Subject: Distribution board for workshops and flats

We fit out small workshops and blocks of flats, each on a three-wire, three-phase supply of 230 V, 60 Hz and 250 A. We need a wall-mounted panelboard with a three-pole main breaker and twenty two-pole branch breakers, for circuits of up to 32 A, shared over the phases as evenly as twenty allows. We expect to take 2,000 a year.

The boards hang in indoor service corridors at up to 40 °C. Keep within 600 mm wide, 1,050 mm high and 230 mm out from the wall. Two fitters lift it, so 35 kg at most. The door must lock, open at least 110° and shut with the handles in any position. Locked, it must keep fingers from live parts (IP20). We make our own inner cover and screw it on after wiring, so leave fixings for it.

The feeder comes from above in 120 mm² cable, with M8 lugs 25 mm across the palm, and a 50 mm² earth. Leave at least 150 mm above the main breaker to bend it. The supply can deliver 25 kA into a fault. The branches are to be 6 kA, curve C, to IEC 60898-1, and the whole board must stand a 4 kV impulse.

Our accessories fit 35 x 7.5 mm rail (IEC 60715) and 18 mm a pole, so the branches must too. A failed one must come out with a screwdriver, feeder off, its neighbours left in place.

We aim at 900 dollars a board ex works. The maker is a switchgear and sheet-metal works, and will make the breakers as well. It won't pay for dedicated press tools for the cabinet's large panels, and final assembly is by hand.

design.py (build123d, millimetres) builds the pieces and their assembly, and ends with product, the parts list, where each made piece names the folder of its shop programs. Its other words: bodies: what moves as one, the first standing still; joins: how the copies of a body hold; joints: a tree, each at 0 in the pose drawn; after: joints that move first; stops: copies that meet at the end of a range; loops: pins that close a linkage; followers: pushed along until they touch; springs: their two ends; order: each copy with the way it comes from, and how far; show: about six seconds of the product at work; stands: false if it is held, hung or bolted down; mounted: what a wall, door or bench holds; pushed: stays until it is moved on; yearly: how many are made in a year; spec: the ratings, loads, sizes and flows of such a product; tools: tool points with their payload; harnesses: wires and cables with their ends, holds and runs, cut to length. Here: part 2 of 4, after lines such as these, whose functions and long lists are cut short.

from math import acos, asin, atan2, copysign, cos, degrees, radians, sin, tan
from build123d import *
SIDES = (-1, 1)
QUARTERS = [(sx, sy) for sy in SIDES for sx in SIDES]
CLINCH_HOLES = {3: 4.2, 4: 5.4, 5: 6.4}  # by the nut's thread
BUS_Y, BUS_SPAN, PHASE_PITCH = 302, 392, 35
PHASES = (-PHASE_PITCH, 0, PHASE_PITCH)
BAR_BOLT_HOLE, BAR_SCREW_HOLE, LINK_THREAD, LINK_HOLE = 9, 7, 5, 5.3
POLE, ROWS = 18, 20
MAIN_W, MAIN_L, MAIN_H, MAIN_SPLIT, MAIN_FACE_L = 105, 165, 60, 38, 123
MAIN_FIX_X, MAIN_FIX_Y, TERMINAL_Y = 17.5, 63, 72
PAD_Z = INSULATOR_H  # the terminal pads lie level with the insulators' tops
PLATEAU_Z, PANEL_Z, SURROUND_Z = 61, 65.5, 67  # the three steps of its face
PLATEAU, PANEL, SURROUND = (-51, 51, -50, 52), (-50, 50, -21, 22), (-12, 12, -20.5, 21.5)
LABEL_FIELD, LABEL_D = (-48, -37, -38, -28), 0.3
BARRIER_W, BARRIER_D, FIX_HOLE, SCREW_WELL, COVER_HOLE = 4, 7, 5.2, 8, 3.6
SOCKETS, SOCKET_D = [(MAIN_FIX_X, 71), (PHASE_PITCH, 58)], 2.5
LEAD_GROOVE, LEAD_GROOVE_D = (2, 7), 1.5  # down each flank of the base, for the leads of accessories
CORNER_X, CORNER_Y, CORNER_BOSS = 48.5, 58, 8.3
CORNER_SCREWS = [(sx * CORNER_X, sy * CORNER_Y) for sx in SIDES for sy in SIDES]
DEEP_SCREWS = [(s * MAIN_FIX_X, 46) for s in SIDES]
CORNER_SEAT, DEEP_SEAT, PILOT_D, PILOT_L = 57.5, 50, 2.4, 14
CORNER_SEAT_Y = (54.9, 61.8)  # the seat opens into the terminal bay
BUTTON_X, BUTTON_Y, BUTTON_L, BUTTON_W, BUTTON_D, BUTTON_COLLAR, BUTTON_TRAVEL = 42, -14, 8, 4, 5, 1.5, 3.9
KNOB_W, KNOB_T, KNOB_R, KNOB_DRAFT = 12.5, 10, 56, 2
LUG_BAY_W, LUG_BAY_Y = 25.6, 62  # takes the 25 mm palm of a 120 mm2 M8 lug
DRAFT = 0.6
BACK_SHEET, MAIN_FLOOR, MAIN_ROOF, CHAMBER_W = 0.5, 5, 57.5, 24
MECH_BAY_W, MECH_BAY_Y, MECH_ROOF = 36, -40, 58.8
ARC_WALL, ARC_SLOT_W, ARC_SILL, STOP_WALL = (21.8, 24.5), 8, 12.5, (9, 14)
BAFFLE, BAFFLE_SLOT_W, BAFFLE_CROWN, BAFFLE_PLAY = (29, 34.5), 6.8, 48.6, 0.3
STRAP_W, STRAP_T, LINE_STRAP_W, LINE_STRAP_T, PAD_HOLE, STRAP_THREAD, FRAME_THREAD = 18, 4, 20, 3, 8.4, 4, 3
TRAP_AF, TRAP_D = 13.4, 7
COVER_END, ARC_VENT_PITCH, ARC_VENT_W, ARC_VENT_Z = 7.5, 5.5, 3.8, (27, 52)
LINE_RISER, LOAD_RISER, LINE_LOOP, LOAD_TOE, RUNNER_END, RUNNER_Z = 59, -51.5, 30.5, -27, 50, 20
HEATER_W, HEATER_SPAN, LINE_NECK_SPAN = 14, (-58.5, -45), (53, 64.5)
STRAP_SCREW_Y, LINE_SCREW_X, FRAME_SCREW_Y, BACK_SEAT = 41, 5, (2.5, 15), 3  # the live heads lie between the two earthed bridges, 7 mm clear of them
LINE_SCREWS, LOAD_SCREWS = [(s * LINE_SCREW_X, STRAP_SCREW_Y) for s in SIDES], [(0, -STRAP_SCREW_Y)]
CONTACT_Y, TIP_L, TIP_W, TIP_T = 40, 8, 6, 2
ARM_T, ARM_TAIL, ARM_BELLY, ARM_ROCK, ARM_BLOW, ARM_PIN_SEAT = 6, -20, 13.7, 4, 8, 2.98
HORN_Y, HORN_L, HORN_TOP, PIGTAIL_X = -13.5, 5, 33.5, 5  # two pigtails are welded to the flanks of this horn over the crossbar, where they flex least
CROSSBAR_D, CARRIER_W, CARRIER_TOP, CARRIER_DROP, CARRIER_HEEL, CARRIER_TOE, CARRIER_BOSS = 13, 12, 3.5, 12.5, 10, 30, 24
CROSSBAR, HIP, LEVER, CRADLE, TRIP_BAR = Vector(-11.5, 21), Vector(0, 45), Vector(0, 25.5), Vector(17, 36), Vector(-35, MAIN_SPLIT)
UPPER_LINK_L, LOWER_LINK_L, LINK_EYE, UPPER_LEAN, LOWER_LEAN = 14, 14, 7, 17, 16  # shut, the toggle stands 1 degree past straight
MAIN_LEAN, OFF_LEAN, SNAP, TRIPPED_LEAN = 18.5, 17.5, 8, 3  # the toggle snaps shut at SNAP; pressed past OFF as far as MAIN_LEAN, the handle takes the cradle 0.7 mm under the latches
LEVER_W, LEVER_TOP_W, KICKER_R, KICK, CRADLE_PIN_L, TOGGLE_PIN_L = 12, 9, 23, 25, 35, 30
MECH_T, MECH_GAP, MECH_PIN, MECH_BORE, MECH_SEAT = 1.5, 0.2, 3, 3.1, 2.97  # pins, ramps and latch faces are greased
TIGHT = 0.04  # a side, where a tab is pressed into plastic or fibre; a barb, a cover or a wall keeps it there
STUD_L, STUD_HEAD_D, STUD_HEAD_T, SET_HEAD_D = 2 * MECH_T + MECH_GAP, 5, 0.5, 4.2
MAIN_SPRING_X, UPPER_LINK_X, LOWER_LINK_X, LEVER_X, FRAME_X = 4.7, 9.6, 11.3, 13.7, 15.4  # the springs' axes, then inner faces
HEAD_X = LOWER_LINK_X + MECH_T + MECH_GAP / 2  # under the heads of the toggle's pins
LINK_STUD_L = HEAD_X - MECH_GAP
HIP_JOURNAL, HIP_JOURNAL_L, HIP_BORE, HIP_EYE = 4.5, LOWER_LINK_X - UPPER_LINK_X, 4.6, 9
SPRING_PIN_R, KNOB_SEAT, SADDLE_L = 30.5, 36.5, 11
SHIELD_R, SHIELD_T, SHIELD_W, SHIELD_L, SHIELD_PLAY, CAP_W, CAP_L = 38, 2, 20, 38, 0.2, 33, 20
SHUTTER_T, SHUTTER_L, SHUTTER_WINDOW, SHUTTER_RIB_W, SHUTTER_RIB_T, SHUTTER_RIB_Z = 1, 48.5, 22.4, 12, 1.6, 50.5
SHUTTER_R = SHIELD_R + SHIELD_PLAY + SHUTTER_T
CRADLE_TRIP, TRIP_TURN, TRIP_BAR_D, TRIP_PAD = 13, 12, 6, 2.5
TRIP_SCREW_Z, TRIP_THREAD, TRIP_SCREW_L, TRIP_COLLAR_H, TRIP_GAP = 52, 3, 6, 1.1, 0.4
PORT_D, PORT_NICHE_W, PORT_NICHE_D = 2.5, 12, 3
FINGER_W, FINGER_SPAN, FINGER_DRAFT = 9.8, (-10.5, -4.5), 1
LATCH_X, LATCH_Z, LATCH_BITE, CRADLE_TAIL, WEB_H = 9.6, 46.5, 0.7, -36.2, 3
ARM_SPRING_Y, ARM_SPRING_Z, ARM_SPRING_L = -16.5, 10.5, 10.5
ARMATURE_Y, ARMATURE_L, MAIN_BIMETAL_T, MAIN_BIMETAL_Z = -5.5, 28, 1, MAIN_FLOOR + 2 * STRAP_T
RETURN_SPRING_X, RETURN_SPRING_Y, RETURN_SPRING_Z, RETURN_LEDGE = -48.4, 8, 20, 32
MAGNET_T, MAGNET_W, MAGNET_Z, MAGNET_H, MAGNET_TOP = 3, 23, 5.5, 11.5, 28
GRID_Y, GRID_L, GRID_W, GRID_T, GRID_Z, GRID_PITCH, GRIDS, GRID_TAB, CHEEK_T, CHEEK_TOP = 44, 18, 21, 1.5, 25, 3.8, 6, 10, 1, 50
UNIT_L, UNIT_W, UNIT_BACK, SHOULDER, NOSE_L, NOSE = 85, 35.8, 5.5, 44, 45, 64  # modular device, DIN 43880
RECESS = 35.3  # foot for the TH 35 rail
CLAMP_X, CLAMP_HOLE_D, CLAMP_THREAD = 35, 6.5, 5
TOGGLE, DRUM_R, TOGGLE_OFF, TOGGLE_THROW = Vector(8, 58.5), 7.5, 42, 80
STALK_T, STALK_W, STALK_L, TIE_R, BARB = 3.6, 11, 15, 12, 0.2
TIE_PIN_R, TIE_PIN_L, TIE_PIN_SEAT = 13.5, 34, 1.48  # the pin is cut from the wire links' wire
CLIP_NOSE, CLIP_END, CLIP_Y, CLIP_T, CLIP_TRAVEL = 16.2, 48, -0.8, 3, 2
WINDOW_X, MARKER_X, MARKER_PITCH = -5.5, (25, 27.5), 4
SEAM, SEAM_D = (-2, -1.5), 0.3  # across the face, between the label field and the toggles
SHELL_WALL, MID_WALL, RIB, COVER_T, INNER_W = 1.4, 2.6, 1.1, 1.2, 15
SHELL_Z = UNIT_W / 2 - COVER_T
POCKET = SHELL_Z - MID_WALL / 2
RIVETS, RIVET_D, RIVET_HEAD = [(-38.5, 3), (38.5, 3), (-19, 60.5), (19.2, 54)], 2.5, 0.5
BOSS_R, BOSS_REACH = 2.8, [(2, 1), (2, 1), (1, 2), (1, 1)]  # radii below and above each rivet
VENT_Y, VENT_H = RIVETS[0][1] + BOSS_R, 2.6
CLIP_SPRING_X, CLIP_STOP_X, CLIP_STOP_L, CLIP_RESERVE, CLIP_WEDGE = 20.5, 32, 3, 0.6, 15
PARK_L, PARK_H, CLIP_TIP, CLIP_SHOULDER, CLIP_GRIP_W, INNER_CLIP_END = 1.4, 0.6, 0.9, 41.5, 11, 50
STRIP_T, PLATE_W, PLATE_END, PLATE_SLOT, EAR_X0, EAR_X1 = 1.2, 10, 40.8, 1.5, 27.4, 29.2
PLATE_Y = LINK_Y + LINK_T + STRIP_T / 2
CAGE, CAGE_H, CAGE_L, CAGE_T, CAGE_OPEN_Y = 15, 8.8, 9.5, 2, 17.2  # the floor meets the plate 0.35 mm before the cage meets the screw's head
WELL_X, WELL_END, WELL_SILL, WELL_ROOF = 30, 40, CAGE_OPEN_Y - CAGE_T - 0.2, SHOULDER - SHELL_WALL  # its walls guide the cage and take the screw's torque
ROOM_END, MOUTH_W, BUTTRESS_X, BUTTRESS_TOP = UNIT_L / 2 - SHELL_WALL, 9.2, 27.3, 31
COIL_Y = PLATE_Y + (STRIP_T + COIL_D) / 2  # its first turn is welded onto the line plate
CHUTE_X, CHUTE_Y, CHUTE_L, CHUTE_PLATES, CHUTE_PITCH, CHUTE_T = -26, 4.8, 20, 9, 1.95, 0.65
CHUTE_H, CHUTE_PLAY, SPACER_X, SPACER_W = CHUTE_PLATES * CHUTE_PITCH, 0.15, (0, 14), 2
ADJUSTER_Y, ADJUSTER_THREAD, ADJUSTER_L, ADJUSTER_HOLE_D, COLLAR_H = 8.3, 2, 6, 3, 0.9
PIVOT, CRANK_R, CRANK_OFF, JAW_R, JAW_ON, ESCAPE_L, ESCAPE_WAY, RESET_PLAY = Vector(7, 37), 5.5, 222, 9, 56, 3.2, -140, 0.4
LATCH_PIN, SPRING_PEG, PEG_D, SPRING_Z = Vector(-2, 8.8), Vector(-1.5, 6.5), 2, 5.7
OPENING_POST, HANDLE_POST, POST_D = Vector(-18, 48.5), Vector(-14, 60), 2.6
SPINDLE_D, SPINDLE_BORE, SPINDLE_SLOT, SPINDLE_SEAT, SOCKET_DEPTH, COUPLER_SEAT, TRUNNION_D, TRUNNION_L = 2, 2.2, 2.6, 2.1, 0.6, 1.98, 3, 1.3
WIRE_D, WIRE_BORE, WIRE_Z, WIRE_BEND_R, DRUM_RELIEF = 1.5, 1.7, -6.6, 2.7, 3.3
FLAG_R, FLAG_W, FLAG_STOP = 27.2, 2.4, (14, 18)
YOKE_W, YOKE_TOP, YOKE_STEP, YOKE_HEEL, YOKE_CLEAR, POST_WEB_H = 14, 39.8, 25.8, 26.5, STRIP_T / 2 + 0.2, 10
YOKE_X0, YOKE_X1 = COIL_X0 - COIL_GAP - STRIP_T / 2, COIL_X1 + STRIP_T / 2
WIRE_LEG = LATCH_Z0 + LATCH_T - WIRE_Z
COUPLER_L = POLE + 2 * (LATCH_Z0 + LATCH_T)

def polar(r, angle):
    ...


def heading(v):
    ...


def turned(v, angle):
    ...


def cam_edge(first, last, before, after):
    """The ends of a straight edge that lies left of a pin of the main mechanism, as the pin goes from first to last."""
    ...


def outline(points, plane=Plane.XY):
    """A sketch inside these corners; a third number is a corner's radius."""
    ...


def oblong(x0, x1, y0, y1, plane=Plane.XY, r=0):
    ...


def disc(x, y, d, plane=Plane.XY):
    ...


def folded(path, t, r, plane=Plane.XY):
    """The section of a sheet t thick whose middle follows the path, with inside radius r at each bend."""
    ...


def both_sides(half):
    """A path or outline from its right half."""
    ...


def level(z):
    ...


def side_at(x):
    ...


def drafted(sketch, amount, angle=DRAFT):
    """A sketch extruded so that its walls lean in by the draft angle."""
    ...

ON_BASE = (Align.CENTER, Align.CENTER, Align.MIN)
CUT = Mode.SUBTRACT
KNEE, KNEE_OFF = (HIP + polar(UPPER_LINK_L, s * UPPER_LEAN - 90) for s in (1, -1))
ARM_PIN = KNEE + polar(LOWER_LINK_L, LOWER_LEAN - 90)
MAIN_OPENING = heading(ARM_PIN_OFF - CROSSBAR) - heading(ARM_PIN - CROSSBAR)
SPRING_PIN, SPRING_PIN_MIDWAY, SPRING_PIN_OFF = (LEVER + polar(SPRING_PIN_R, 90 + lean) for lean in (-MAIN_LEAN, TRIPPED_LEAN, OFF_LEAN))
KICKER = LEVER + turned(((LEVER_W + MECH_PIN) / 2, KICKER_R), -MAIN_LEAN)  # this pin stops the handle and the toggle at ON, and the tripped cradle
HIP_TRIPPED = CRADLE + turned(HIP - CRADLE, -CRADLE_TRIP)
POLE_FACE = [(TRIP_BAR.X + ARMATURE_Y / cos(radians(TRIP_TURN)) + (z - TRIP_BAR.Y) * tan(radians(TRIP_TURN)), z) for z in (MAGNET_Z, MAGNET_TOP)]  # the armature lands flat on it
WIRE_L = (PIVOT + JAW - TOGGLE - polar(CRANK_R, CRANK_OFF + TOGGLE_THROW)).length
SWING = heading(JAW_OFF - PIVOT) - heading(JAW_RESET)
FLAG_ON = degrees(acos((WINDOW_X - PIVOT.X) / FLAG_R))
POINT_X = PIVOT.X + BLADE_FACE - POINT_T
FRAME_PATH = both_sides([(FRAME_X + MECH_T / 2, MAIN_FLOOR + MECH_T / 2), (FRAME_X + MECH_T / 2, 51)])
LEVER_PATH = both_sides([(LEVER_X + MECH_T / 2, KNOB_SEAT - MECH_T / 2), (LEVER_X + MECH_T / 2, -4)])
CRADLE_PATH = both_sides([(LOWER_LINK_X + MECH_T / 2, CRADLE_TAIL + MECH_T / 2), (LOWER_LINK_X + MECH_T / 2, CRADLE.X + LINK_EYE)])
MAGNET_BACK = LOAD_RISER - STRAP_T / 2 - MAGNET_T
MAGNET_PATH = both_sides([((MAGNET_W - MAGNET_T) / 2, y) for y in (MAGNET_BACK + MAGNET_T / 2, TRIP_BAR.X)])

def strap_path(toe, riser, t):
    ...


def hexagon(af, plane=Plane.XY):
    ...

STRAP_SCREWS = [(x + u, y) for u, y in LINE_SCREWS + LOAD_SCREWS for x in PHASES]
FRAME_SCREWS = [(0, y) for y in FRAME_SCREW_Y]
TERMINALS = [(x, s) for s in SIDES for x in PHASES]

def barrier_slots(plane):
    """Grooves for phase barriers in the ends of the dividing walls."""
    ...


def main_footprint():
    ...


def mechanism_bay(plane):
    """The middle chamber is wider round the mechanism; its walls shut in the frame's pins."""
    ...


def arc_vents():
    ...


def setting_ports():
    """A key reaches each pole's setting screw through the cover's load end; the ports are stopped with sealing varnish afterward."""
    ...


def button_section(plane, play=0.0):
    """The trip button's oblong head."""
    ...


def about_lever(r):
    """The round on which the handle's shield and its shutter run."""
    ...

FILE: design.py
def make_main_base():
    half, wide, journal = CHAMBER_W / 2, LUG_BAY_W / 2, CROSSBAR_D / 2 + 0.1
    top, floor, back = level(MAIN_SPLIT), level(MAIN_FLOOR), level(BACK_SHEET)
    bays = [both_sides([(half, wall), (half, s * LUG_BAY_Y), (wide, s * LUG_BAY_Y), (wide, s * MAIN_L)]) for s, wall in zip(SIDES, ARC_WALL)]
    seat = {1: PAD_Z - LINE_STRAP_T, -1: PAD_Z - STRAP_T}
    seat_from = {1: LINE_RISER + 1.5 * LINE_STRAP_T, -1: LOAD_RISER - 2 * STRAP_T}
    riser = LINE_RISER + LINE_STRAP_T / 2
    haunch = [(riser + 0.5, MAIN_FLOOR), (riser + 0.8, seat[1] - 1.5), (seat_from[1] + 0.3, seat[1]), (seat_from[1] + 0.3, MAIN_FLOOR)]
    spring_y = TRIP_BAR.X + RETURN_SPRING_Y
    with BuildPart() as base:
        add(drafted(main_footprint(), BACK_SHEET - MAIN_SPLIT))
        # in each pole a wall, slotted for the contact arm, parts the arc chamber from the mechanism and the trip unit
        add([drafted(pocket, MAIN_FLOOR - MAIN_SPLIT) for pocket in [mechanism_bay(top)] + [outline([(x + u, v) for u, v in bay], top) for x in PHASES for bay in bays]], mode=CUT)
        add([drafted(oblong(x - ARC_SLOT_W / 2, x + ARC_SLOT_W / 2, 0, CONTACT_Y, top), ARC_SILL - MAIN_SPLIT) for x in PHASES], mode=CUT)
        # two bosses flank each strap and take the terminal bolt's torque; the outer ones take the cover's screws
        add([drafted(disc(x + side * (CORNER_X - PHASE_PITCH), s * CORNER_Y, CORNER_BOSS, floor) & oblong(x - half - 1, x + half + 1, -MAIN_L, MAIN_L, floor), MAIN_SPLIT - MAIN_FLOOR)
             for x, s in TERMINALS for side in SIDES])
        # seats of the terminal pads, each with a six-sided trap for its nut; at the line end a haunch under the strap's bend backs the trap
        add([drafted(oblong(x - wide - 1, x + wide + 1, seat_from[s], s * (MAIN_L / 2 - 0.5), floor), seat[s] - MAIN_FLOOR) for x, s in TERMINALS])
        extrude([outline(haunch, side_at(x)) for x in PHASES], wide + 1, both=True)
        add([drafted(hexagon(TRAP_AF, Plane((x, s * TERMINAL_Y, seat[s]), x_dir=(0, 1, 0))), -TRAP_D) for x, s in TERMINALS], mode=CUT)
        add([drafted(disc(x, s * TERMINAL_Y, BAR_BOLT_HOLE, level(seat[s])), MAIN_FLOOR - seat[s]) for x, s in TERMINALS], mode=CUT)
        # a rib that rises into the cover, and stops the trip button's collar
        add(drafted(oblong(BUTTON_X + 2.6, MAIN_W / 2 - 4, BUTTON_Y - 3.5, BUTTON_Y + 3.5, floor), MAIN_SPLIT - MAIN_FLOOR))
        add(drafted(oblong(BUTTON_X + 3, BUTTON_X + 4.8, BUTTON_Y - 3, BUTTON_Y + 3, top), MAIN_ROOF - BUTTON_COLLAR - BUTTON_TRAVEL - MAIN_SPLIT))
        # the well of the trip bar's spring
        add(drafted(disc(RETURN_SPRING_X, spring_y, 7.2, floor), RETURN_LEDGE - MAIN_FLOOR))
        add([drafted(oblong(RETURN_SPRING_X - 2.5, -PHASE_PITCH, spring_y - 4, spring_y + 4, top), RETURN_LEDGE - MAIN_SPLIT),
             drafted(disc(RETURN_SPRING_X, spring_y, 4, level(RETURN_LEDGE)), RETURN_SPRING_Z - RETURN_LEDGE)], mode=CUT)
        # bearings of the crossbar and the trip bar
        extrude(outline([(CROSSBAR.X + u, *v) for u, *v in both_sides([(journal, CROSSBAR.Y - journal, journal), (journal + 0.4, MAIN_SPLIT)])], Plane.YZ), PHASE_PITCH, both=True, mode=CUT)
        extrude(disc(TRIP_BAR.X, TRIP_BAR.Y, TRIP_BAR_D + 0.2, Plane.YZ), PHASE_PITCH, both=True, mode=CUT)
        add([drafted(hole, MAIN_SPLIT) for hole in barrier_slots(back) + [disc(sx * MAIN_FIX_X, sy * MAIN_FIX_Y, FIX_HOLE, back) for sx, sy in QUARTERS]], mode=CUT)
        add([drafted(oblong(s * (MAIN_W / 2 - LEAD_GROOVE_D), s * MAIN_W, *LEAD_GROOVE, top), BACK_SHEET - MAIN_SPLIT, -DRAFT) for s in SIDES], mode=CUT)
        extrude([disc(x, y, PILOT_D, top) for x, y in CORNER_SCREWS + DEEP_SCREWS], -PILOT_L, mode=CUT)
        for screws, d in ((STRAP_SCREWS, STRAP_THREAD), (FRAME_SCREWS, FRAME_THREAD)):
            with Locations(*[Location((x, y, BACK_SHEET), (180, 0, 0)) for x, y in screws]):
                CounterBoreHole(d / 2 + 0.2, d + 0.1, BACK_SEAT - BACK_SHEET, MAIN_FLOOR)
    return base.part


def make_main_cover():
    half, end, depth = CHAMBER_W / 2, MAIN_FACE_L / 2, MAIN_H - MAIN_SPLIT
    split, roof, face = level(MAIN_SPLIT), level(MAIN_ROOF), level(MAIN_H)
    flank = LEVER + turned((KNOB_T / 2, KNOB_SEAT), -MAIN_LEAN)
    slot = [(flank.X + (z - flank.Y) * tan(radians(MAIN_LEAN - KNOB_DRAFT)), z) for z in (MAIN_ROOF, SURROUND_Z)]  # the slot's lower end stops the handle at a reset
    opened = Plane((0, CROSSBAR.X, CROSSBAR.Y)).rotated((MAIN_OPENING, 0, 0)).offset(CARRIER_TOP)
    tongue, between_cheeks = STRAP_W / 2 + 0.3, GRID_W / 2 - 0.1
    with BuildPart() as cover:
        add(drafted(main_footprint(), depth))
        add(drafted(oblong(*PLATEAU, face, 1), PLATEAU_Z - MAIN_H, 5))
        add(drafted(oblong(*PANEL, face, 1), PANEL_Z - MAIN_H, 3))
        add(drafted(oblong(*SURROUND, level(PANEL_Z), 1), SURROUND_Z - PANEL_Z, 5))
        add(drafted(oblong(*LABEL_FIELD, level(PLATEAU_Z), 1), -LABEL_D, 5), mode=CUT)  # the recess for the rating label
        # three chambers, hollows under the raised panel, and room for the shutter and the handle's cap
        add([drafted(oblong(x - half, x + half, COVER_END - end, end - COVER_END, split), MAIN_ROOF - MAIN_SPLIT) for x in PHASES], mode=CUT)
        add(drafted(mechanism_bay(split), MECH_ROOF - MAIN_SPLIT), mode=CUT)
        add([drafted(oblong(s * 25, s * 45, -7, STOP_WALL[0] - 1, roof, 1), PANEL_Z - MAIN_H, 2) for s in SIDES], mode=CUT)
        for r, x in ((SHUTTER_R + SHIELD_PLAY, SHIELD_W / 2 + 0.6), (SHIELD_R + 2 * SHIELD_PLAY, CAP_W / 2 + 0.8)):
            with BuildPart(mode=CUT):
                add(about_lever(r))
                add(drafted(oblong(-x, x, -30, 30, roof), 10, 2), mode=Mode.INTERSECT)
        # open terminal bays, barrier grooves, wells of the fixing screws, the handle's slot
        bays = [oblong(x - half - 0.2, x + half + 0.2, s * (end - 0.2), s * MAIN_L, face) for x, s in TERMINALS]
        wells = [disc(sx * MAIN_FIX_X, sy * MAIN_FIX_Y, SCREW_WELL, face) for sx, sy in QUARTERS]
        add([drafted(hole, -depth) for hole in bays + wells + barrier_slots(face)], mode=CUT)
        with BuildPart(mode=CUT):
            extrude(outline([(-y, z) for y, z in slot[::-1]] + [(y + 0.6, z) for y, z in slot], Plane.YZ), half, both=True)
            add(drafted(oblong(-KNOB_W / 2 - 0.7, KNOB_W / 2 + 0.7, -30, 30, level(SURROUND_Z)), MAIN_ROOF - SURROUND_Z, 2), mode=Mode.INTERSECT)
        # walls across the outer chambers stop the opening crossbar square on its carriers
        with BuildPart():
            add([drafted(oblong(x - half - 1, x + half + 1, *STOP_WALL, roof), MAIN_SPLIT - MAIN_ROOF) for x in PHASES[::2]]
                + [drafted(oblong(x - tongue, x + tongue, *STOP_WALL, roof), CROSSBAR.Y - MAIN_ROOF) for x in PHASES[::2]])
            extrude(oblong(-MAIN_W, MAIN_W, 0, MAIN_L, opened), -MAIN_H, mode=CUT)
        # a baffle across each arc chamber, from the roof down to the line strap and slotted for the contact arm, turns the gas toward the vents
        with BuildPart():
            add([drafted(oblong(x - w, x + w, *BAFFLE, roof), z + BAFFLE_PLAY - MAIN_ROOF) for x in PHASES for w, z in ((half + 1, CHEEK_TOP), (between_cheeks, RUNNER_Z))])
            add([drafted(oblong(x - BAFFLE_SLOT_W / 2, x + BAFFLE_SLOT_W / 2, 0, CONTACT_Y, level(BAFFLE_CROWN)), RUNNER_Z - BAFFLE_CROWN, -DRAFT) for x in PHASES], mode=CUT)
        # the shutter runs between the middle baffle and this rib
        add(drafted(oblong(-SHUTTER_RIB_W / 2, SHUTTER_RIB_W / 2, -BAFFLE[0] - SHUTTER_RIB_T, -BAFFLE[0], level(MECH_ROOF)), SHUTTER_RIB_Z - MECH_ROOF))
        # niches for the setting screws, and their ports
        add([drafted(oblong(x - PORT_NICHE_W / 2, x + PORT_NICHE_W / 2, COVER_END - PORT_NICHE_D - end, LOAD_RISER, split, 1), MAIN_ROOF - 1 - MAIN_SPLIT) for x in PHASES], mode=CUT)
        extrude(setting_ports(), COVER_END, mode=CUT)
        # tongues shut the chambers, shield the line straps' risers from the arc and keep the crossbar in its bearings
        add([drafted(oblong(x - tongue, x + tongue, 2.9 - end, 0.1 - end, split), PAD_Z + 0.5 - MAIN_SPLIT) for x in PHASES]
            + [drafted(oblong(x - tongue, x + tongue, end - COVER_END + 0.2, LINE_RISER - LINE_STRAP_T / 2 - 0.5, split), MAIN_FLOOR + 2 * LINE_STRAP_T - MAIN_SPLIT) for x in PHASES]
            + [drafted(oblong(s * (MECH_BAY_W / 2 + 0.3), s * (PHASE_PITCH - half - 0.3), CROSSBAR.X - CROSSBAR_D / 2, CROSSBAR.X + CROSSBAR_D / 2, split),
                       CROSSBAR.Y + CROSSBAR_D / 2 + 0.1 - MAIN_SPLIT) for s in SIDES])
        extrude(arc_vents(), -COVER_END - 2, mode=CUT)
        extrude(disc(TRIP_BAR.X, TRIP_BAR.Y, TRIP_BAR_D + 0.2, Plane.YZ), PHASE_PITCH, both=True, mode=CUT)
        # seats of the cover's screws, the trip button's bore, and sockets for terminal shields
        add([drafted(disc(x, y, SCREW_WELL, level(PLATEAU_Z)), DEEP_SEAT - PLATEAU_Z) for x, y in DEEP_SCREWS]
            + [drafted(oblong(x - copysign(3.3, x), copysign(MAIN_W, x), *[copysign(v, y) for v in CORNER_SEAT_Y], face), CORNER_SEAT - MAIN_H, 3) for x, y in CORNER_SCREWS]
            + [drafted(button_section(Plane((BUTTON_X, BUTTON_Y, MAIN_ROOF)), 0.2), PANEL_Z - MAIN_ROOF)], mode=CUT)
        add([drafted(disc(x, y, COVER_HOLE, face), -depth) for x, y in CORNER_SCREWS + DEEP_SCREWS], mode=CUT)
        extrude([disc(sx * x, sy * y, SOCKET_D, face) for sx, sy in QUARTERS for x, y in SOCKETS], -2, mode=CUT)
    return cover.part


def curved_band(r, t):
    """The section of a shell that runs about the lever's pivot."""
    with BuildSketch(Plane.YZ) as band:
        Circle(r)
        Circle(r - t, mode=CUT)
    return band.sketch


def make_main_handle():
    """About the lever's pivot. Its curved shield closes the shutter's window, and widens to a cap over the live lever: 10 mm of surface lie between
    that and the slot. Two ribs straddle the lever."""
    tail, cap, foot = SHIELD_W / 2, CAP_W / 2, SHIELD_R - 8
    plan = both_sides([(tail, -SHIELD_L / 2), (tail, -CAP_L / 2), (cap, -CAP_L / 2), (cap, CAP_L / 2), (tail, CAP_L / 2), (tail, SHIELD_L / 2)])
    with BuildPart() as handle:
        extrude(curved_band(SHIELD_R, SHIELD_T), CAP_W, both=True)
        add(drafted(outline(plan, level(foot)), SHIELD_R + 1 - foot), mode=Mode.INTERSECT)
        add(drafted(oblong(-KNOB_W / 2, KNOB_W / 2, -KNOB_T / 2, KNOB_T / 2, level(KNOB_SEAT), 2.2), KNOB_R - KNOB_SEAT, KNOB_DRAFT))
        fillet(handle.faces().sort_by(Axis.Z)[-1].edges(), 1)
        add(drafted(oblong(-SADDLE_L / 2, SADDLE_L / 2, -LEVER_TOP_W / 2 - SHIELD_T, LEVER_TOP_W / 2 + SHIELD_T, level(KNOB_SEAT)), -MECH_T - 0.5, 2))
        add(drafted(oblong(-LEVER_X - MECH_T, LEVER_X + MECH_T, -LEVER_TOP_W / 2 - 0.1, LEVER_TOP_W / 2 + 0.1, level(KNOB_SEAT)), -2 * MECH_T, -2), mode=CUT)  # the lever's seat
        extrude(disc(0, 0, PILOT_D, level(KNOB_SEAT)), 6, mode=CUT)
    return handle.part


def make_slot_shutter():
    """It lies between shield and cover, and the knob takes it along for half of its throw. With the shield it keeps the slot shut in every position, with laps of 2 mm."""
    foot = SHUTTER_R - 10
    with BuildPart() as shutter:
        extrude(curved_band(SHUTTER_R, SHUTTER_T), SHIELD_W / 2, both=True)
        add(drafted(oblong(-SHIELD_W, SHIELD_W, -SHUTTER_L / 2, SHUTTER_L / 2, level(foot)), SHUTTER_R + 1 - foot), mode=Mode.INTERSECT)
        add(drafted(oblong(-KNOB_W / 2 - SHIELD_PLAY, KNOB_W / 2 + SHIELD_PLAY, -SHUTTER_WINDOW / 2, SHUTTER_WINDOW / 2, level(KNOB_SEAT)), SHUTTER_R + 1 - KNOB_SEAT, -DRAFT), mode=CUT)
    return shutter.part


def make_trip_button():
    r, foot = BUTTON_D / 2, TRIP_BAR.Y + TRIP_PAD - MAIN_ROOF
    with BuildPart() as button:
        revolve(outline([(0, foot), (r - 0.6, foot), (r - 0.3, -BUTTON_COLLAR), (r + 2, -BUTTON_COLLAR), (r + 2, 0), (0, 0)], Plane.XZ), Axis.Z)
        add(drafted(button_section(Plane.XY), PANEL_Z - MAIN_ROOF + 0.3))
        fillet(button.faces().sort_by(Axis.Z)[-1].edges(), 0.5)
    return button.part


def make_back_sheet():  # polyester, which takes up no water: it seals the wells of the live screws in the base
    with BuildPart() as sheet:
        with BuildSketch():
            RectangleRounded(MAIN_W - 2, MAIN_L - 16, 2)
            with GridLocations(2 * MAIN_FIX_X, 2 * MAIN_FIX_Y, 2, 2):
                Circle(2.25, mode=CUT)
        extrude(amount=BACK_SHEET)
    return sheet.part


def strap(path, width, t, neck, span, screws):
    """A conductor from the chamber's floor up to a terminal pad, for an M8 lug."""
    with BuildPart() as conductor:
        extrude(folded(path, t, t, Plane.YZ), width / 2, both=True)
        extrude([oblong(s * neck / 2, s * width, *span) for s in SIDES], PAD_Z, mode=CUT)
        extrude([disc(x, y, STRAP_THREAD, level(MAIN_FLOOR)) for x, y in screws], t, mode=CUT)
        with Locations((0, copysign(TERMINAL_Y, span[0]))):
            Hole(PAD_HOLE / 2)
    return conductor.part


def make_line_strap():
    """It turns back under the contact arm, so that a fault's current blows the arm open and drives the arc along its free end into the grids."""
    loop = [(y, RUNNER_Z - LINE_STRAP_T / 2) for y in (RUNNER_END, LINE_LOOP)]
    return strap(loop + strap_path(LINE_LOOP, LINE_RISER, LINE_STRAP_T), LINE_STRAP_W, LINE_STRAP_T, STRAP_W, LINE_NECK_SPAN, LINE_SCREWS)


def make_load_strap():
    """Nickel silver, which gives off 12 W at the rated current: its neck, which rises 75 K at 1.05 and 115 K at 1.3 times that current, heats the bimetal and excites the magnet."""
    return strap(strap_path(LOAD_TOE, LOAD_RISER, STRAP_T), STRAP_W, STRAP_T, HEATER_W, HEATER_SPAN, LOAD_SCREWS)


def make_main_contact_tip():
    with BuildPart() as tip:
        extrude(oblong(-TIP_W / 2, TIP_W / 2, -TIP_L / 2, TIP_L / 2, r=1), TIP_T)
    return tip.part


def make_contact_arm():
    """Cranked over the line strap's loop. Blown open, it rocks 4 mm off the fixed tip while the toggle still stands;
    with the crossbar open as well, its hollow back clears the cradle's pin, and the crown of the cover's baffle stops it."""
    nose, seat, back, toe = RUNNER_Z + 2 * TIP_T, ARM_SPRING_Z + ARM_SPRING_L, CROSSBAR.Y + CARRIER_TOP, CONTACT_Y + TIP_L / 2
    with BuildPart() as arm:
        extrude(outline([(ARM_TAIL, seat), (-12, seat, 2), (-6, 15, 2), (3, ARM_BELLY, 6), (22, ARM_BELLY, 2), (33, nose, 3), (toe, nose), (toe, 27.5, 1.5), (34, 30.5, 6), (28, 30.5, 4), (22.4, back - 2, 2),
                         (2, back - 1, 6), (HORN_Y + HORN_L, 26, 2), (HORN_Y + HORN_L, HORN_TOP, 1), (HORN_Y, HORN_TOP), (HORN_Y, back, 1), (ARM_TAIL, back)]), ARM_T / 2, both=True)
        with Locations(ARM_PIN):
            Hole(MECH_BORE / 2)
    return arm.part


def arm_carriers(depth):
    boss = LOWER_LINK_X - MECH_GAP
    plans = [oblong(x - CARRIER_W / 2, x + CARRIER_W / 2, -CARRIER_HEEL, CARRIER_TOE, r=1) for x in PHASES[::2]]
    plans.append(outline(both_sides([(boss, -CARRIER_HEEL, 1), (boss, CARRIER_BOSS, 1), (CARRIER_W / 2, CARRIER_BOSS), (CARRIER_W / 2, CARRIER_TOE, 1)])))
    return [drafted(plan, depth, 1) for plan in plans]


def make_crossbar(drilled=True):
    """Three carriers on one shaft; the middle one fills the room between the toggle's links. Each arm rocks on a pin against its spring until it meets
    the carrier's toe, which gives 2.2 mm of wipe; the play of the pins and the twist of the shaft take 0.7 mm of it."""
    pin, top = ARM_PIN - CROSSBAR, CROSSBAR_D / 2 + 0.5
    floor = CROSSBAR.Y - ARM_BELLY + (CARRIER_TOE - pin.X) * tan(radians(ARM_ROCK))
    with BuildPart() as bar:
        extrude(disc(0, 0, CROSSBAR_D, Plane.YZ), PHASE_PITCH, both=True)
        add(arm_carriers(CARRIER_TOP) + arm_carriers(-CARRIER_DROP))
        for x in PHASES:
            add(drafted(oblong(x - ARM_T / 2 - 0.27, x + ARM_T / 2 + 0.27, -CARRIER_HEEL - 3, CARRIER_TOE + 3, level(top)), -top - floor), mode=CUT)
            add(drafted(oblong(x - 2 * PIGTAIL_X, x + 2 * PIGTAIL_X, -CARRIER_HEEL - 3, 0, level(top)), CARRIER_TOP - top), mode=CUT)  # room for the pigtails
            add(drafted(disc(x, ARM_SPRING_Y - CROSSBAR.X, 7.2, level(top)), ARM_SPRING_Z - CROSSBAR.Y - top), mode=CUT)
        if drilled:
            extrude(disc(pin.X, pin.Y, ARM_PIN_SEAT, Plane.YZ), MAIN_W, both=True, mode=CUT)
    return bar.part


def make_arm_pin():  # knurled where it sits in the carrier's outer cheek
    return make_pin(MECH_PIN, CARRIER_W)

def make_mechanism_frame():
    """Its two forks hold the trip bar down against the latches' load."""
    fork, jaw = TRIP_BAR.X - 3, TRIP_BAR_D / 2 + 4
    cheek = [(-4, 0), (21, 0), (21, 43, 3), (17.5, 49.5, 3), (8, 49.5, 3), (0, TRIP_BAR.Y + jaw, 6), (fork, TRIP_BAR.Y + jaw, 2), (fork, TRIP_BAR.Y - jaw, 2), (-4, TRIP_BAR.Y - jaw, 3)]
    with BuildPart() as frame:
        extrude(folded(FRAME_PATH, MECH_T, MECH_T, Plane.XZ), MAIN_H, both=True)
        extrude(outline(cheek, Plane.YZ), CHAMBER_W, both=True, mode=Mode.INTERSECT)
        with BuildSketch(Plane.YZ):
            SlotCenterPoint((fork, TRIP_BAR.Y), TRIP_BAR, TRIP_BAR_D + 0.2)
            with Locations(LEVER, CRADLE, KICKER):
                Circle(MECH_SEAT / 2)
        extrude(amount=CHAMBER_W, both=True, mode=CUT)
        with Locations(*FRAME_SCREWS):
            Hole(CLINCH_HOLES[FRAME_THREAD] / 2)
    return frame.part


def make_handle_lever():
    """A fork that carries the handle and the upper ends of the main springs. Only the springs join it to the toggle's knee: once the handle
    has taken their line past the hip, the toggle snaps over, however slowly the hand moves."""
    with BuildPart() as lever:
        extrude(folded(LEVER_PATH, MECH_T, MECH_T, Plane.XZ), LEVER_W, both=True)
        extrude(outline(both_sides([(4, -4, 3.5), (LEVER_W / 2, 8), (LEVER_W / 2, KICKER_R + 3), (LEVER_TOP_W / 2, SPRING_PIN_R + 2), (LEVER_TOP_W / 2, KNOB_SEAT)]), Plane.YZ),
                CHAMBER_W, both=True, mode=Mode.INTERSECT)
        extrude([disc(0, 0, MECH_BORE, Plane.YZ), disc(0, SPRING_PIN_R, MECH_SEAT, Plane.YZ)], CHAMBER_W, both=True, mode=CUT)
        Hole(1.6)
    return lever.part


def make_cradle():
    """Carries the toggle's hip, and two latches hold its web down. Tripped, its ramps keep the handle midway; pressed past OFF, the handle resets it by them."""
    stop, midway = (CRADLE + turned(p - CRADLE, CRADLE_TRIP) for p in (KICKER, SPRING_PIN_MIDWAY))
    nose, shoulder = cam_edge(stop, stop + polar(1, 156), 10.3, 13.5)
    foot, peak = cam_edge(midway, SPRING_PIN_OFF, 0.6, 1.5)
    cheek = [(CRADLE_TAIL, LATCH_Z - WEB_H), (-28, LATCH_Z - WEB_H, 3), (-22, 40.5, 6), (5, 40.5, 6), (CRADLE.X + 3.5, 28.5, 3), (*nose, 3),
             (*shoulder, 3), foot, (*peak, 1), (-20, LATCH_Z, 4), (CRADLE_TAIL, LATCH_Z)]
    with BuildPart() as cradle:
        extrude(folded(CRADLE_PATH, MECH_T, MECH_T), MAIN_ROOF)
        extrude(outline(cheek, Plane.YZ), CHAMBER_W, both=True, mode=Mode.INTERSECT)
        extrude([disc(p.X, p.Y, MECH_BORE, Plane.YZ) for p in (HIP, CRADLE)], CHAMBER_W, both=True, mode=CUT)
    return cradle.part


def make_toggle_link():  # the toggle's lower half
    with BuildPart() as link:
        with BuildSketch():
            SlotCenterPoint((0, LOWER_LINK_L / 2), (0, LOWER_LINK_L), LINK_EYE)
            with Locations((0, 0), (0, LOWER_LINK_L)):
                Circle(MECH_BORE / 2, mode=CUT)
        extrude(amount=MECH_T)
    return link.part


def make_upper_toggle_link():
    """About the hip. Its ear rests on the kicker pin; as a trip lifts the hip, the pin throws the knee over, even if the handle is held."""
    knee = KNEE - HIP
    tip, crest = cam_edge(KICKER - HIP, turned(KICKER - HIP_TRIPPED, KICK), 2.5, 1.2)
    with BuildPart() as link:
        with BuildSketch():
            SlotCenterPoint(knee / 2, knee, LINK_EYE)
            add(outline([(0, LINK_EYE / 2 - 0.3), (knee.X * 0.7, knee.Y * 0.7), (*tip, 1.2), (*crest, 1.5)]))
            Circle(HIP_EYE / 2)
            Circle(HIP_BORE / 2, mode=CUT)
            with Locations(knee):
                Circle(MECH_SEAT / 2, mode=CUT)
        extrude(amount=MECH_T)
    return link.part


def make_hip_rivet(shank=MECH_T, riveted=True):
    """A shoulder rivet: the upper link turns on its thick end, where the knee pin keeps it, and its shank is spun over outside the cradle.
    The toggle's 180 N a side press the link's eye with 27 MPa, the cradle's hole with 40 and its face, under the shoulder, with 25."""
    with BuildPart() as rivet:
        extrude(disc(0, 0, HIP_JOURNAL), -HIP_JOURNAL_L)
        Cylinder(MECH_PIN / 2, shank, align=ON_BASE)
        if riveted:
            extrude(disc(0, 0, SET_HEAD_D, level(shank)), STUD_HEAD_T)
    return rivet.part


def make_pivot_stud(length=STUD_L):  # the handle lever turns on it
    with BuildPart() as stud:
        Cylinder(MECH_PIN / 2, length, align=ON_BASE)
        chamfer(stud.edges().sort_by(Axis.Z)[-1], 0.2)
        extrude(disc(0, 0, STUD_HEAD_D), -STUD_HEAD_T)
    return stud.part


def make_link_stud():  # knurled in the crossbar; a link turns under its head and the middle arm on its end
    return make_pivot_stud(LINK_STUD_L)


def make_knee_pin():  # pressed through the upper links and riveted over outside the lower ones
    with BuildPart() as pin:
        Cylinder(MECH_PIN / 2, 2 * HEAD_X, align=ON_BASE)
        extrude(disc(0, 0, STUD_HEAD_D), -STUD_HEAD_T)
        extrude(disc(0, 0, SET_HEAD_D, level(2 * HEAD_X)), STUD_HEAD_T)
    return pin.part


def make_trip_bar():
    """The latches and the three armatures are moulded in; each pole has a finger, which the screw in its bimetal pushes. It lets go at about 130 N mm and 5 degrees."""
    pads = [(x - 5, x + 5, FINGER_SPAN[0] - 0.1, 0) for x in PHASES] + [(-LATCH_X - 3, LATCH_X + 3, 0, 7), (BUTTON_X - 6, BUTTON_X + 2, -4, 5), (-BUTTON_X - 3, 3 - BUTTON_X, -4, RETURN_SPRING_Y + 3)]
    with BuildPart() as bar:
        extrude(disc(0, 0, TRIP_BAR_D, Plane.YZ), BUTTON_X, both=True)
        for pad in pads:
            for s in SIDES:
                add(drafted(oblong(*pad), s * TRIP_PAD, 1))
        add(drafted(oblong(BUTTON_X - 4, BUTTON_X + 2, 0, BUTTON_Y - TRIP_BAR.X + 3), TRIP_PAD, 1))  # the trip button presses this arm
        add(drafted(oblong(RETURN_SPRING_X - 1.8, -BUTTON_X, RETURN_SPRING_Y - 2.5, RETURN_SPRING_Y + 2.5), -TRIP_PAD, 1))  # and its spring lifts this one
        add(drafted(disc(RETURN_SPRING_X, RETURN_SPRING_Y, 2.3, level(-TRIP_PAD)), -1.5, 5))
        for x in PHASES:
            add(drafted(oblong(x - FINGER_W / 2, x + FINGER_W / 2, *FINGER_SPAN, level(TRIP_PAD)), TRIP_SCREW_Z - TRIP_BAR.Y + 1, FINGER_DRAFT))
            extrude(armature_outline(armature_plane(x)), MECH_T, mode=CUT)
        extrude([latch_outline(side_at(s * LATCH_X)) for s in SIDES], MECH_T / 2, both=True, mode=CUT)
    return bar.part


def latch_outline(plane=Plane.XY):
    """A hook on a waisted tang; at a reset the cradle's web rides down its slope."""
    catch, web = LATCH_Z - TRIP_BAR.Y, CRADLE_TAIL + MECH_T - TRIP_BAR.X
    return outline([(1.5, -TRIP_PAD), (5, -TRIP_PAD), (4, 0, 1), (5, TRIP_PAD), (5, catch + 3.3, 1), (2.6, catch + 3.3, 1), (web - LATCH_BITE, catch + 0.6), (web - LATCH_BITE, catch),
                    (web + 0.1, catch), (web + 0.1, 3.2), (1.5, 3.2)], plane)


def make_main_latch():
    with BuildPart() as latch:
        extrude(latch_outline(), MECH_T / 2, both=True)
    return latch.part


def armature_plane(x):
    return Plane((x, ARMATURE_Y + MECH_T, 0), x_dir=(1, 0, 0), z_dir=(0, -1, 0))


def armature_outline(plane=Plane.XY):
    """A plate that spans the magnet's legs, on a waisted tang."""
    half, shoulder = MAGNET_W / 2 - 0.2, MAGNET_TOP - TRIP_BAR.Y
    return outline(both_sides([(half, -ARMATURE_L, 1), (half, shoulder, 1), (3, shoulder + 3, 1), (3, -1.5, 0.8), (2, 0, 0.8), (3, 1.5, 0.8), (3, TRIP_PAD + 1)]), plane)


def make_armature():
    with BuildPart() as armature:
        extrude(armature_outline(), MECH_T)
    return armature.part


def make_magnet_yoke():
    """Its legs rise beside the heater toward the trip bar, where the gap is least: it trips at about ten times the rated current."""
    waist = MAGNET_Z + MAGNET_H
    with BuildPart() as yoke:
        extrude(folded(MAGNET_PATH, MAGNET_T, MAGNET_T / 2), MAGNET_TOP)
        leg = [(MAGNET_BACK, MAGNET_Z), *POLE_FACE, (LOAD_RISER + 2, MAGNET_TOP, 2), (LOAD_RISER + 2, waist, 2), (MAGNET_BACK, waist)]
        extrude(outline(leg, Plane.YZ), MAGNET_W, both=True, mode=Mode.INTERSECT)
    return yoke.part


def make_main_bimetal():
    """Grade TB 1511, whose copper core makes it follow 0.95 of the heater's rise: 0.018 mm a kelvin and 13 N/mm at its setting screw. With the three poles
    in series, in air at 40 C, it is set to trip at a rise of 100 K: 1.24 times the rated current. In the shut box, 28 K over a room at 40 C, it still holds 1.05 times."""
    screw = TRIP_SCREW_Z - MAIN_BIMETAL_Z
    with BuildPart() as strip:
        extrude(outline(both_sides([(8, 0, 0.5), (8, 12), (4, screw + 4.5, 1)])), MAIN_BIMETAL_T)
        extrude(disc(0, screw, TRIP_THREAD + MAIN_BIMETAL_T, level(MAIN_BIMETAL_T)), TRIP_COLLAR_H)  # a drawn and tapped collar
        with Locations((0, screw)):
            Hole(TRIP_THREAD / 2)
    return strip.part


def make_arc_grid():
    half, end = GRID_W / 2, GRID_L / 2
    with BuildPart() as grid:
        extrude(outline(both_sides([(1, 4.5, 0.8), (4.5, 0.5, 1), (4.5, -end, 1), (half, -end, 1), (half, -GRID_TAB / 2), (half + CHEEK_T, -GRID_TAB / 2),
                                    (half + CHEEK_T, GRID_TAB / 2), (half, GRID_TAB / 2), (half, end, 1)])), GRID_T)
    return grid.part


def make_arc_cheek():  # lines the arc chamber and covers the case's seam
    with BuildPart() as cheek:
        extrude(oblong(ARC_WALL[1] + 0.6 - GRID_Y, GRID_L / 2, MAIN_FLOOR, CHEEK_TOP, r=1), CHEEK_T)
        extrude([oblong(TIGHT - GRID_TAB / 2, GRID_TAB / 2 - TIGHT, GRID_Z + k * GRID_PITCH, GRID_Z + k * GRID_PITCH + GRID_T) for k in range(GRIDS)], CHEEK_T, mode=CUT)
    return cheek.part


# ---- Branch breaker: a shell with one pole on each side of its middle wall, and two covers
def unit_profile(plane):
    with BuildSketch(plane) as profile:
        add(outline(both_sides([(RECESS / 2, 0), (RECESS / 2, -UNIT_BACK), (UNIT_L / 2, -UNIT_BACK), (UNIT_L / 2, SHOULDER, 1), (NOSE_L / 2, SHOULDER), (NOSE_L / 2, NOSE, 1)])))
        with Locations(TOGGLE):
            Circle(DRUM_R)
        add(oblong(*SEAM, NOSE - SEAM_D, NOSE), mode=CUT)
    return profile.sketch.face()


def toggle_window(plane):
    """Room for a toggle's drum; its two edges stop the stalk at OFF and at ON."""
    flanks = [TOGGLE + turned(p, TOGGLE_OFF + a) for p, a in (((0, -STALK_T / 2), 0), ((STALK_L, -STALK_T / 2), 0), ((STALK_L, STALK_T / 2), TOGGLE_THROW), ((0, STALK_T / 2), TOGGLE_THROW))]
    with BuildSketch(plane) as window:
        add(outline([(p.X, p.Y) for p in flanks]))
        offset(amount=0.14, kind=Kind.INTERSECTION)
        with Locations(TOGGLE):
            Circle(DRUM_R + 0.4)
    return window.sketch.face()


def plate_ear(end, plane=Plane.XY, tight=0.0):
    """The section of the ears by which a terminal plate is pressed into the shell."""
    return oblong(end * (EAR_X0 + tight), end * (EAR_X1 - tight), PLATE_Y - STRIP_T / 2 + tight, PLATE_Y + STRIP_T / 2 - tight, plane)


def terminal_mouth(end, z):
    """The conductor's way in. It is narrower than the terminal plate, whose corners lie on its flanks and take the screwdriver's thrust."""
    return oblong(CAGE_OPEN_Y, PLATE_Y - 0.3, z - MOUTH_W / 2, z + MOUTH_W / 2, side_at(end * (UNIT_L / 2 - 3)), 1)


def adjuster_hole(z):
    return disc(ADJUSTER_Y, z, ADJUSTER_HOLE_D, side_at(UNIT_L / 2 - 2))


def flag_window(z):
    return oblong(WINDOW_X - 1, WINDOW_X + 1, z - 3, z + 3, Plane.XZ.offset(2 - NOSE))


def marker_slots(z):
    """Two rows of sockets for clip-on circuit markers, beside the load terminal."""
    return [oblong(x - 0.6, x + 0.6, z + k * MARKER_PITCH - 1.4, z + k * MARKER_PITCH + 1.4, Plane.XZ.offset(0.7 - SHOULDER)) for x in MARKER_X for k in (-1, 0, 1)]


def pole_room(plane):
    """The hollow of one pole, between its two terminal wells, less the ribs and bosses that stand in it."""
    nose, partition, under_well = NOSE_L / 2 - SHELL_WALL, WELL_X - SHELL_WALL, WELL_SILL - SHELL_WALL
    rear, mouth, top = CHUTE_X - CHUTE_PLAY, CHUTE_X + CHUTE_L + CHUTE_PLAY, CHUTE_Y + CHUTE_H + CHUTE_PLAY
    ledge, floor, shelf = CHUTE_Y - STRIP_T - CHUTE_PLAY, SHELL_WALL, YOKE_X0 + 5
    with BuildSketch(plane) as room:
        add(outline(both_sides([(ROOM_END, floor), (ROOM_END, under_well), (partition, under_well), (partition, WELL_ROOF), (nose, WELL_ROOF), (nose, NOSE - SHELL_WALL)])))
        # the rivets' bosses run into the walls
        for (x, y), (below, above) in zip(RIVETS, BOSS_REACH):
            add(oblong(x - copysign(BOSS_R, x), copysign(UNIT_L, x), y - below * BOSS_R, y + above * BOSS_R, r=2), mode=CUT)
        # the arc's vent, at the line end
        add(oblong(-UNIT_L, -ROOM_END, VENT_Y, VENT_Y + VENT_H))
        # a buttress backs the load terminal's well, as the chute's hood backs the line terminal's
        add(oblong(BUTTRESS_X, partition, under_well, BUTTRESS_TOP), mode=CUT)
        # a hood with two lips holds the chute; a stop and two ledges carry the arc runner under it
        add([oblong(-partition, mouth + SHELL_WALL, top, top + SHELL_WALL), oblong(mouth, mouth + SHELL_WALL, top - SHELL_WALL, top), oblong(-partition, rear, top - CHUTE_PITCH, top)], mode=CUT)
        add([oblong(rear - RIB, rear, floor, CHUTE_Y + CHUTE_PITCH), *[oblong(x, x + RIB, floor, ledge) for x in (rear, mouth - 3)]], mode=CUT)
        # ribs set the yoke: behind the fixed contact, under its step, and from a shelf over its top
        add([oblong(mouth, POINT_X - STRIP_T / 2 - YOKE_CLEAR, top, top + SHELL_WALL), oblong(-RIB / 2, RIB / 2, top, YOKE_STEP - YOKE_CLEAR),
             oblong(-nose, shelf, WELL_ROOF, SHOULDER), oblong(shelf - SHELL_WALL, shelf, YOKE_TOP + YOKE_CLEAR, SHOULDER)], mode=CUT)
    return room.sketch.face()


def carrier_stop(plane):
    """A rib over the yoke, on whose slope the open carrier's flag lies."""
    low, high = (PIVOT + turned((r, FLAG_W / 2), FLAG_ON + SWING) for r in FLAG_STOP)
    root = YOKE_X0 + 4
    return outline([(root, WELL_ROOF), (low.X, WELL_ROOF), (low.X, low.Y), (high.X, high.Y), (high.X - 2, SHOULDER), (root, SHOULDER)], plane)


def make_branch_shell():
    top, floor = level(SHELL_Z), level(MID_WALL / 2)
    with BuildPart() as shell:
        add(drafted(unit_profile(Plane.XY), SHELL_Z))
        add(drafted(pole_room(top), -POCKET), mode=CUT)
        # at each end: the clamp's well, the slot that lodges its plate in both of its walls, the clip's tunnel with a tooth at its mouth
        wells = [oblong(s * WELL_X, s * WELL_END, WELL_SILL, WELL_ROOF, top) for s in SIDES]
        sill, ceiling, tooth = CLIP_Y - CLIP_T - 0.2, CLIP_Y + 0.25, UNIT_L / 2 - PARK_L
        tunnel = [(16, sill), (CLIP_END, sill), (CLIP_END, ceiling), (tooth, ceiling), (tooth, ceiling + PARK_H), (CLIP_SPRING_X, ceiling), (16, ceiling)]
        tunnels = [outline([(s * x, y) for x, y in tunnel], top) for s in SIDES]
        add([drafted(pocket, -POCKET) for pocket in [toggle_window(top), *wells, *tunnels]], mode=CUT)
        add([drafted(oblong(s * (BUTTRESS_X - 1), s * ROOM_END, PLATE_Y - PLATE_SLOT / 2, PLATE_Y + PLATE_SLOT / 2, top), -(POCKET + PLATE_W) / 2) for s in SIDES], mode=CUT)
        # on the middle wall: the clips' stops, sockets for the plates' ears, the springs' posts and their webs, the stops of the open carrier and the yoke
        add([drafted(oblong(s * CLIP_STOP_X, s * (CLIP_STOP_X + CLIP_STOP_L), CLIP_Y - CLIP_T - 1, PARK_H, floor), 5) for s in SIDES]
            + [drafted(oblong(s * (EAR_X0 - 1), s * WELL_X, PLATE_Y - 1.8, PLATE_Y + 1.8, floor), (POCKET - PLATE_W) / 2) for s in SIDES])
        for post in (OPENING_POST, HANDLE_POST):
            add([drafted(disc(post.X, post.Y, POST_D, floor), POCKET), drafted(oblong((SHELL_WALL - NOSE_L) / 2, post.X, post.Y - RIB / 2, post.Y + RIB / 2, floor), POST_WEB_H)])
        add([drafted(rib, POST_WEB_H) for rib in (carrier_stop(floor), oblong(YOKE_X1 + YOKE_CLEAR, YOKE_X1 + YOKE_CLEAR + RIB, COIL_Y + 2, YOKE_TOP - 2, floor))])
        extrude([plate_ear(s, level(POLE / 2), TIGHT) for s in SIDES], -POCKET / 2 - SOCKET_DEPTH, mode=CUT)
        # the screwdriver's holes and the conductors' mouths
        extrude([disc(s * CLAMP_X, POLE / 2, CLAMP_HOLE_D, Plane.XZ.offset(-SHOULDER)) for s in SIDES], 2, mode=CUT)
        extrude(adjuster_hole(POLE / 2), 2, mode=CUT)
        extrude(marker_slots(POLE / 2), -1, mode=CUT)
        for s in SIDES:
            extrude(terminal_mouth(s, POLE / 2), 3 * s, mode=CUT)
        add([drafted(disc(x, y, RIVET_D + 0.45, top), -SHELL_Z) for x, y in RIVETS], mode=CUT)
        mirror(about=Plane.XY)
        extrude([disc(PIVOT.X, PIVOT.Y, SPINDLE_SEAT), disc(TOGGLE.X, TOGGLE.Y, TRUNNION_D + 0.2)], MID_WALL, both=True, mode=CUT)
        with BuildSketch(), Locations(PIVOT + turned(LATCH_PIN, SWING / 2)):  # the trip coupler swings in this slot
            SlotCenterToCenter(5.5, SPINDLE_D + 1.4, rotation=heading(LATCH_PIN) + SWING / 2 + 90)
        extrude(amount=MID_WALL / 2, both=True, mode=CUT)
        extrude(flag_window(POLE / 2), -2, mode=CUT)
    return shell.part


def branch_cover(side):
    with BuildPart() as cover:
        extrude(unit_profile(Plane.XY), side * COVER_T)
        extrude([disc(PIVOT.X, PIVOT.Y, SPINDLE_SEAT), *[plate_ear(s, tight=-0.1) for s in SIDES]], side * SOCKET_DEPTH, mode=CUT)
        with Locations(TOGGLE):
            Hole(TRUNNION_D / 2 + 0.1)
        with Locations(*RIVETS):
            Hole(RIVET_D / 2 + 0.05)
        extrude([disc(x, y, 4.4, level(side * COVER_T)) for x, y in RIVETS], -side * RIVET_HEAD, mode=CUT)
    return cover.part


def make_branch_cover_left():
    return branch_cover(-1)


def make_branch_cover_right():
    return branch_cover(1)


def stalk_outline(tight=0.0):
    """A barb on each flank holds the handle tie until its pin is in."""
    half = STALK_T / 2 - tight
    return outline([(x, y) for y, x in both_sides([(half, 0), (half, STALK_L - 1.8), (half + BARB, STALK_L - 1.5), (half, STALK_L - 0.5), (half, STALK_L)])])


def make_branch_toggle():
    """The stalk points along x; the drum turns on two trunnions, and is cut back on one side for the wire link and the handle spring.
    After a trip that spring brings the handle to OFF, which draws the link back in front of the trip lever's nose."""
    crank = polar(CRANK_R, CRANK_OFF - TOGGLE_OFF)
    with BuildPart() as toggle:
        for s in SIDES:
            add(drafted(disc(0, 0, 2 * DRUM_R), s * INNER_W / 2))
            add(drafted(stalk_outline(), s * STALK_W / 2))
        at_off = level(-INNER_W / 2).rotated((0, 0, -TOGGLE_OFF))
        extrude([outline([(-1.5, 8), (-2.3, -3.5), (-0.3, -8), (-8, -8), (-8, 8)], at_off), oblong(-CRANK_R, -2.2, -2.5, 2.5, level(-INNER_W / 2))], DRUM_RELIEF, mode=CUT)
        with BuildSketch(mode=Mode.PRIVATE) as coring:  # leaves a rim, a hub, two spokes and a web
            Circle(DRUM_R - 1.4)
            Circle(TRUNNION_D / 2 + 0.3, mode=CUT)
            with Locations(crank):
                Circle(2, mode=CUT)
            Rectangle(2 * DRUM_R, 1.4, mode=CUT)
            fillet(coring.vertices(), 0.5)
        add([drafted(Pos(0, 0, s * INNER_W / 2) * pocket, s * (1 - INNER_W / 2)) for pocket in coring.faces() for s in SIDES], mode=CUT)
        Cylinder(TRUNNION_D / 2, INNER_W + 2 * TRUNNION_L)
        with Locations(crank, (TIE_PIN_R, 0)):
            Hole(WIRE_BORE / 2)
    return toggle.part


def make_handle_tie():
    half = STALK_T / 2
    with BuildPart() as tie:
        add(drafted(oblong(-half - 1.2, half + 1.2, -17.3, 17.3, side_at(TIE_R), 1.2), 4.5, 1))
        fillet(tie.faces().sort_by(Axis.X)[-1].edges(), 0.8)
        extrude([Pos(0, 0, s * POLE / 2) * stalk_outline(TIGHT) for s in SIDES], STALK_W / 2, both=True, mode=CUT)
        add(drafted(oblong(-half, half, -2.3, 2.3, side_at(TIE_R), 0.5), STALK_L - TIE_R, 1), mode=CUT)
        extrude(disc(TIE_PIN_R, 0, TIE_PIN_SEAT), UNIT_W, both=True, mode=CUT)
    return tie.part


def make_tie_pin():  # through the tie and both stalks; knurled at its ends, where it is pressed into the tie
    return make_pin(WIRE_D, TIE_PIN_L)


def make_branch_spindle():  # insulating, as it runs through both poles; the covers shut it in
    with BuildPart() as spindle:
        Cylinder(SPINDLE_D / 2, 2 * (SHELL_Z + SOCKET_DEPTH) - 0.1)
    return spindle.part


def make_trip_coupler():
    """A steel pin that turns in both carriers. The two trip levers are pressed onto its knurls while their lips lie on the wire links, so both bite alike, and one pole trips the other."""
    with BuildPart() as coupler:
        Cylinder(SPINDLE_D / 2, COUPLER_L)
        chamfer(coupler.edges().filter_by(GeomType.CIRCLE), SPINDLE_D / 10)
    return coupler.part


def make_wire_link():
    with BuildPart() as link:
        with BuildLine(Plane.XZ):
            FilletPolyline((0, WIRE_LEG), (0, 0), (WIRE_L, 0), (WIRE_L, WIRE_LEG), radius=WIRE_BEND_R)
        with BuildSketch(level(WIRE_LEG)):
            Circle(WIRE_D / 2)
        sweep()
    return link.part
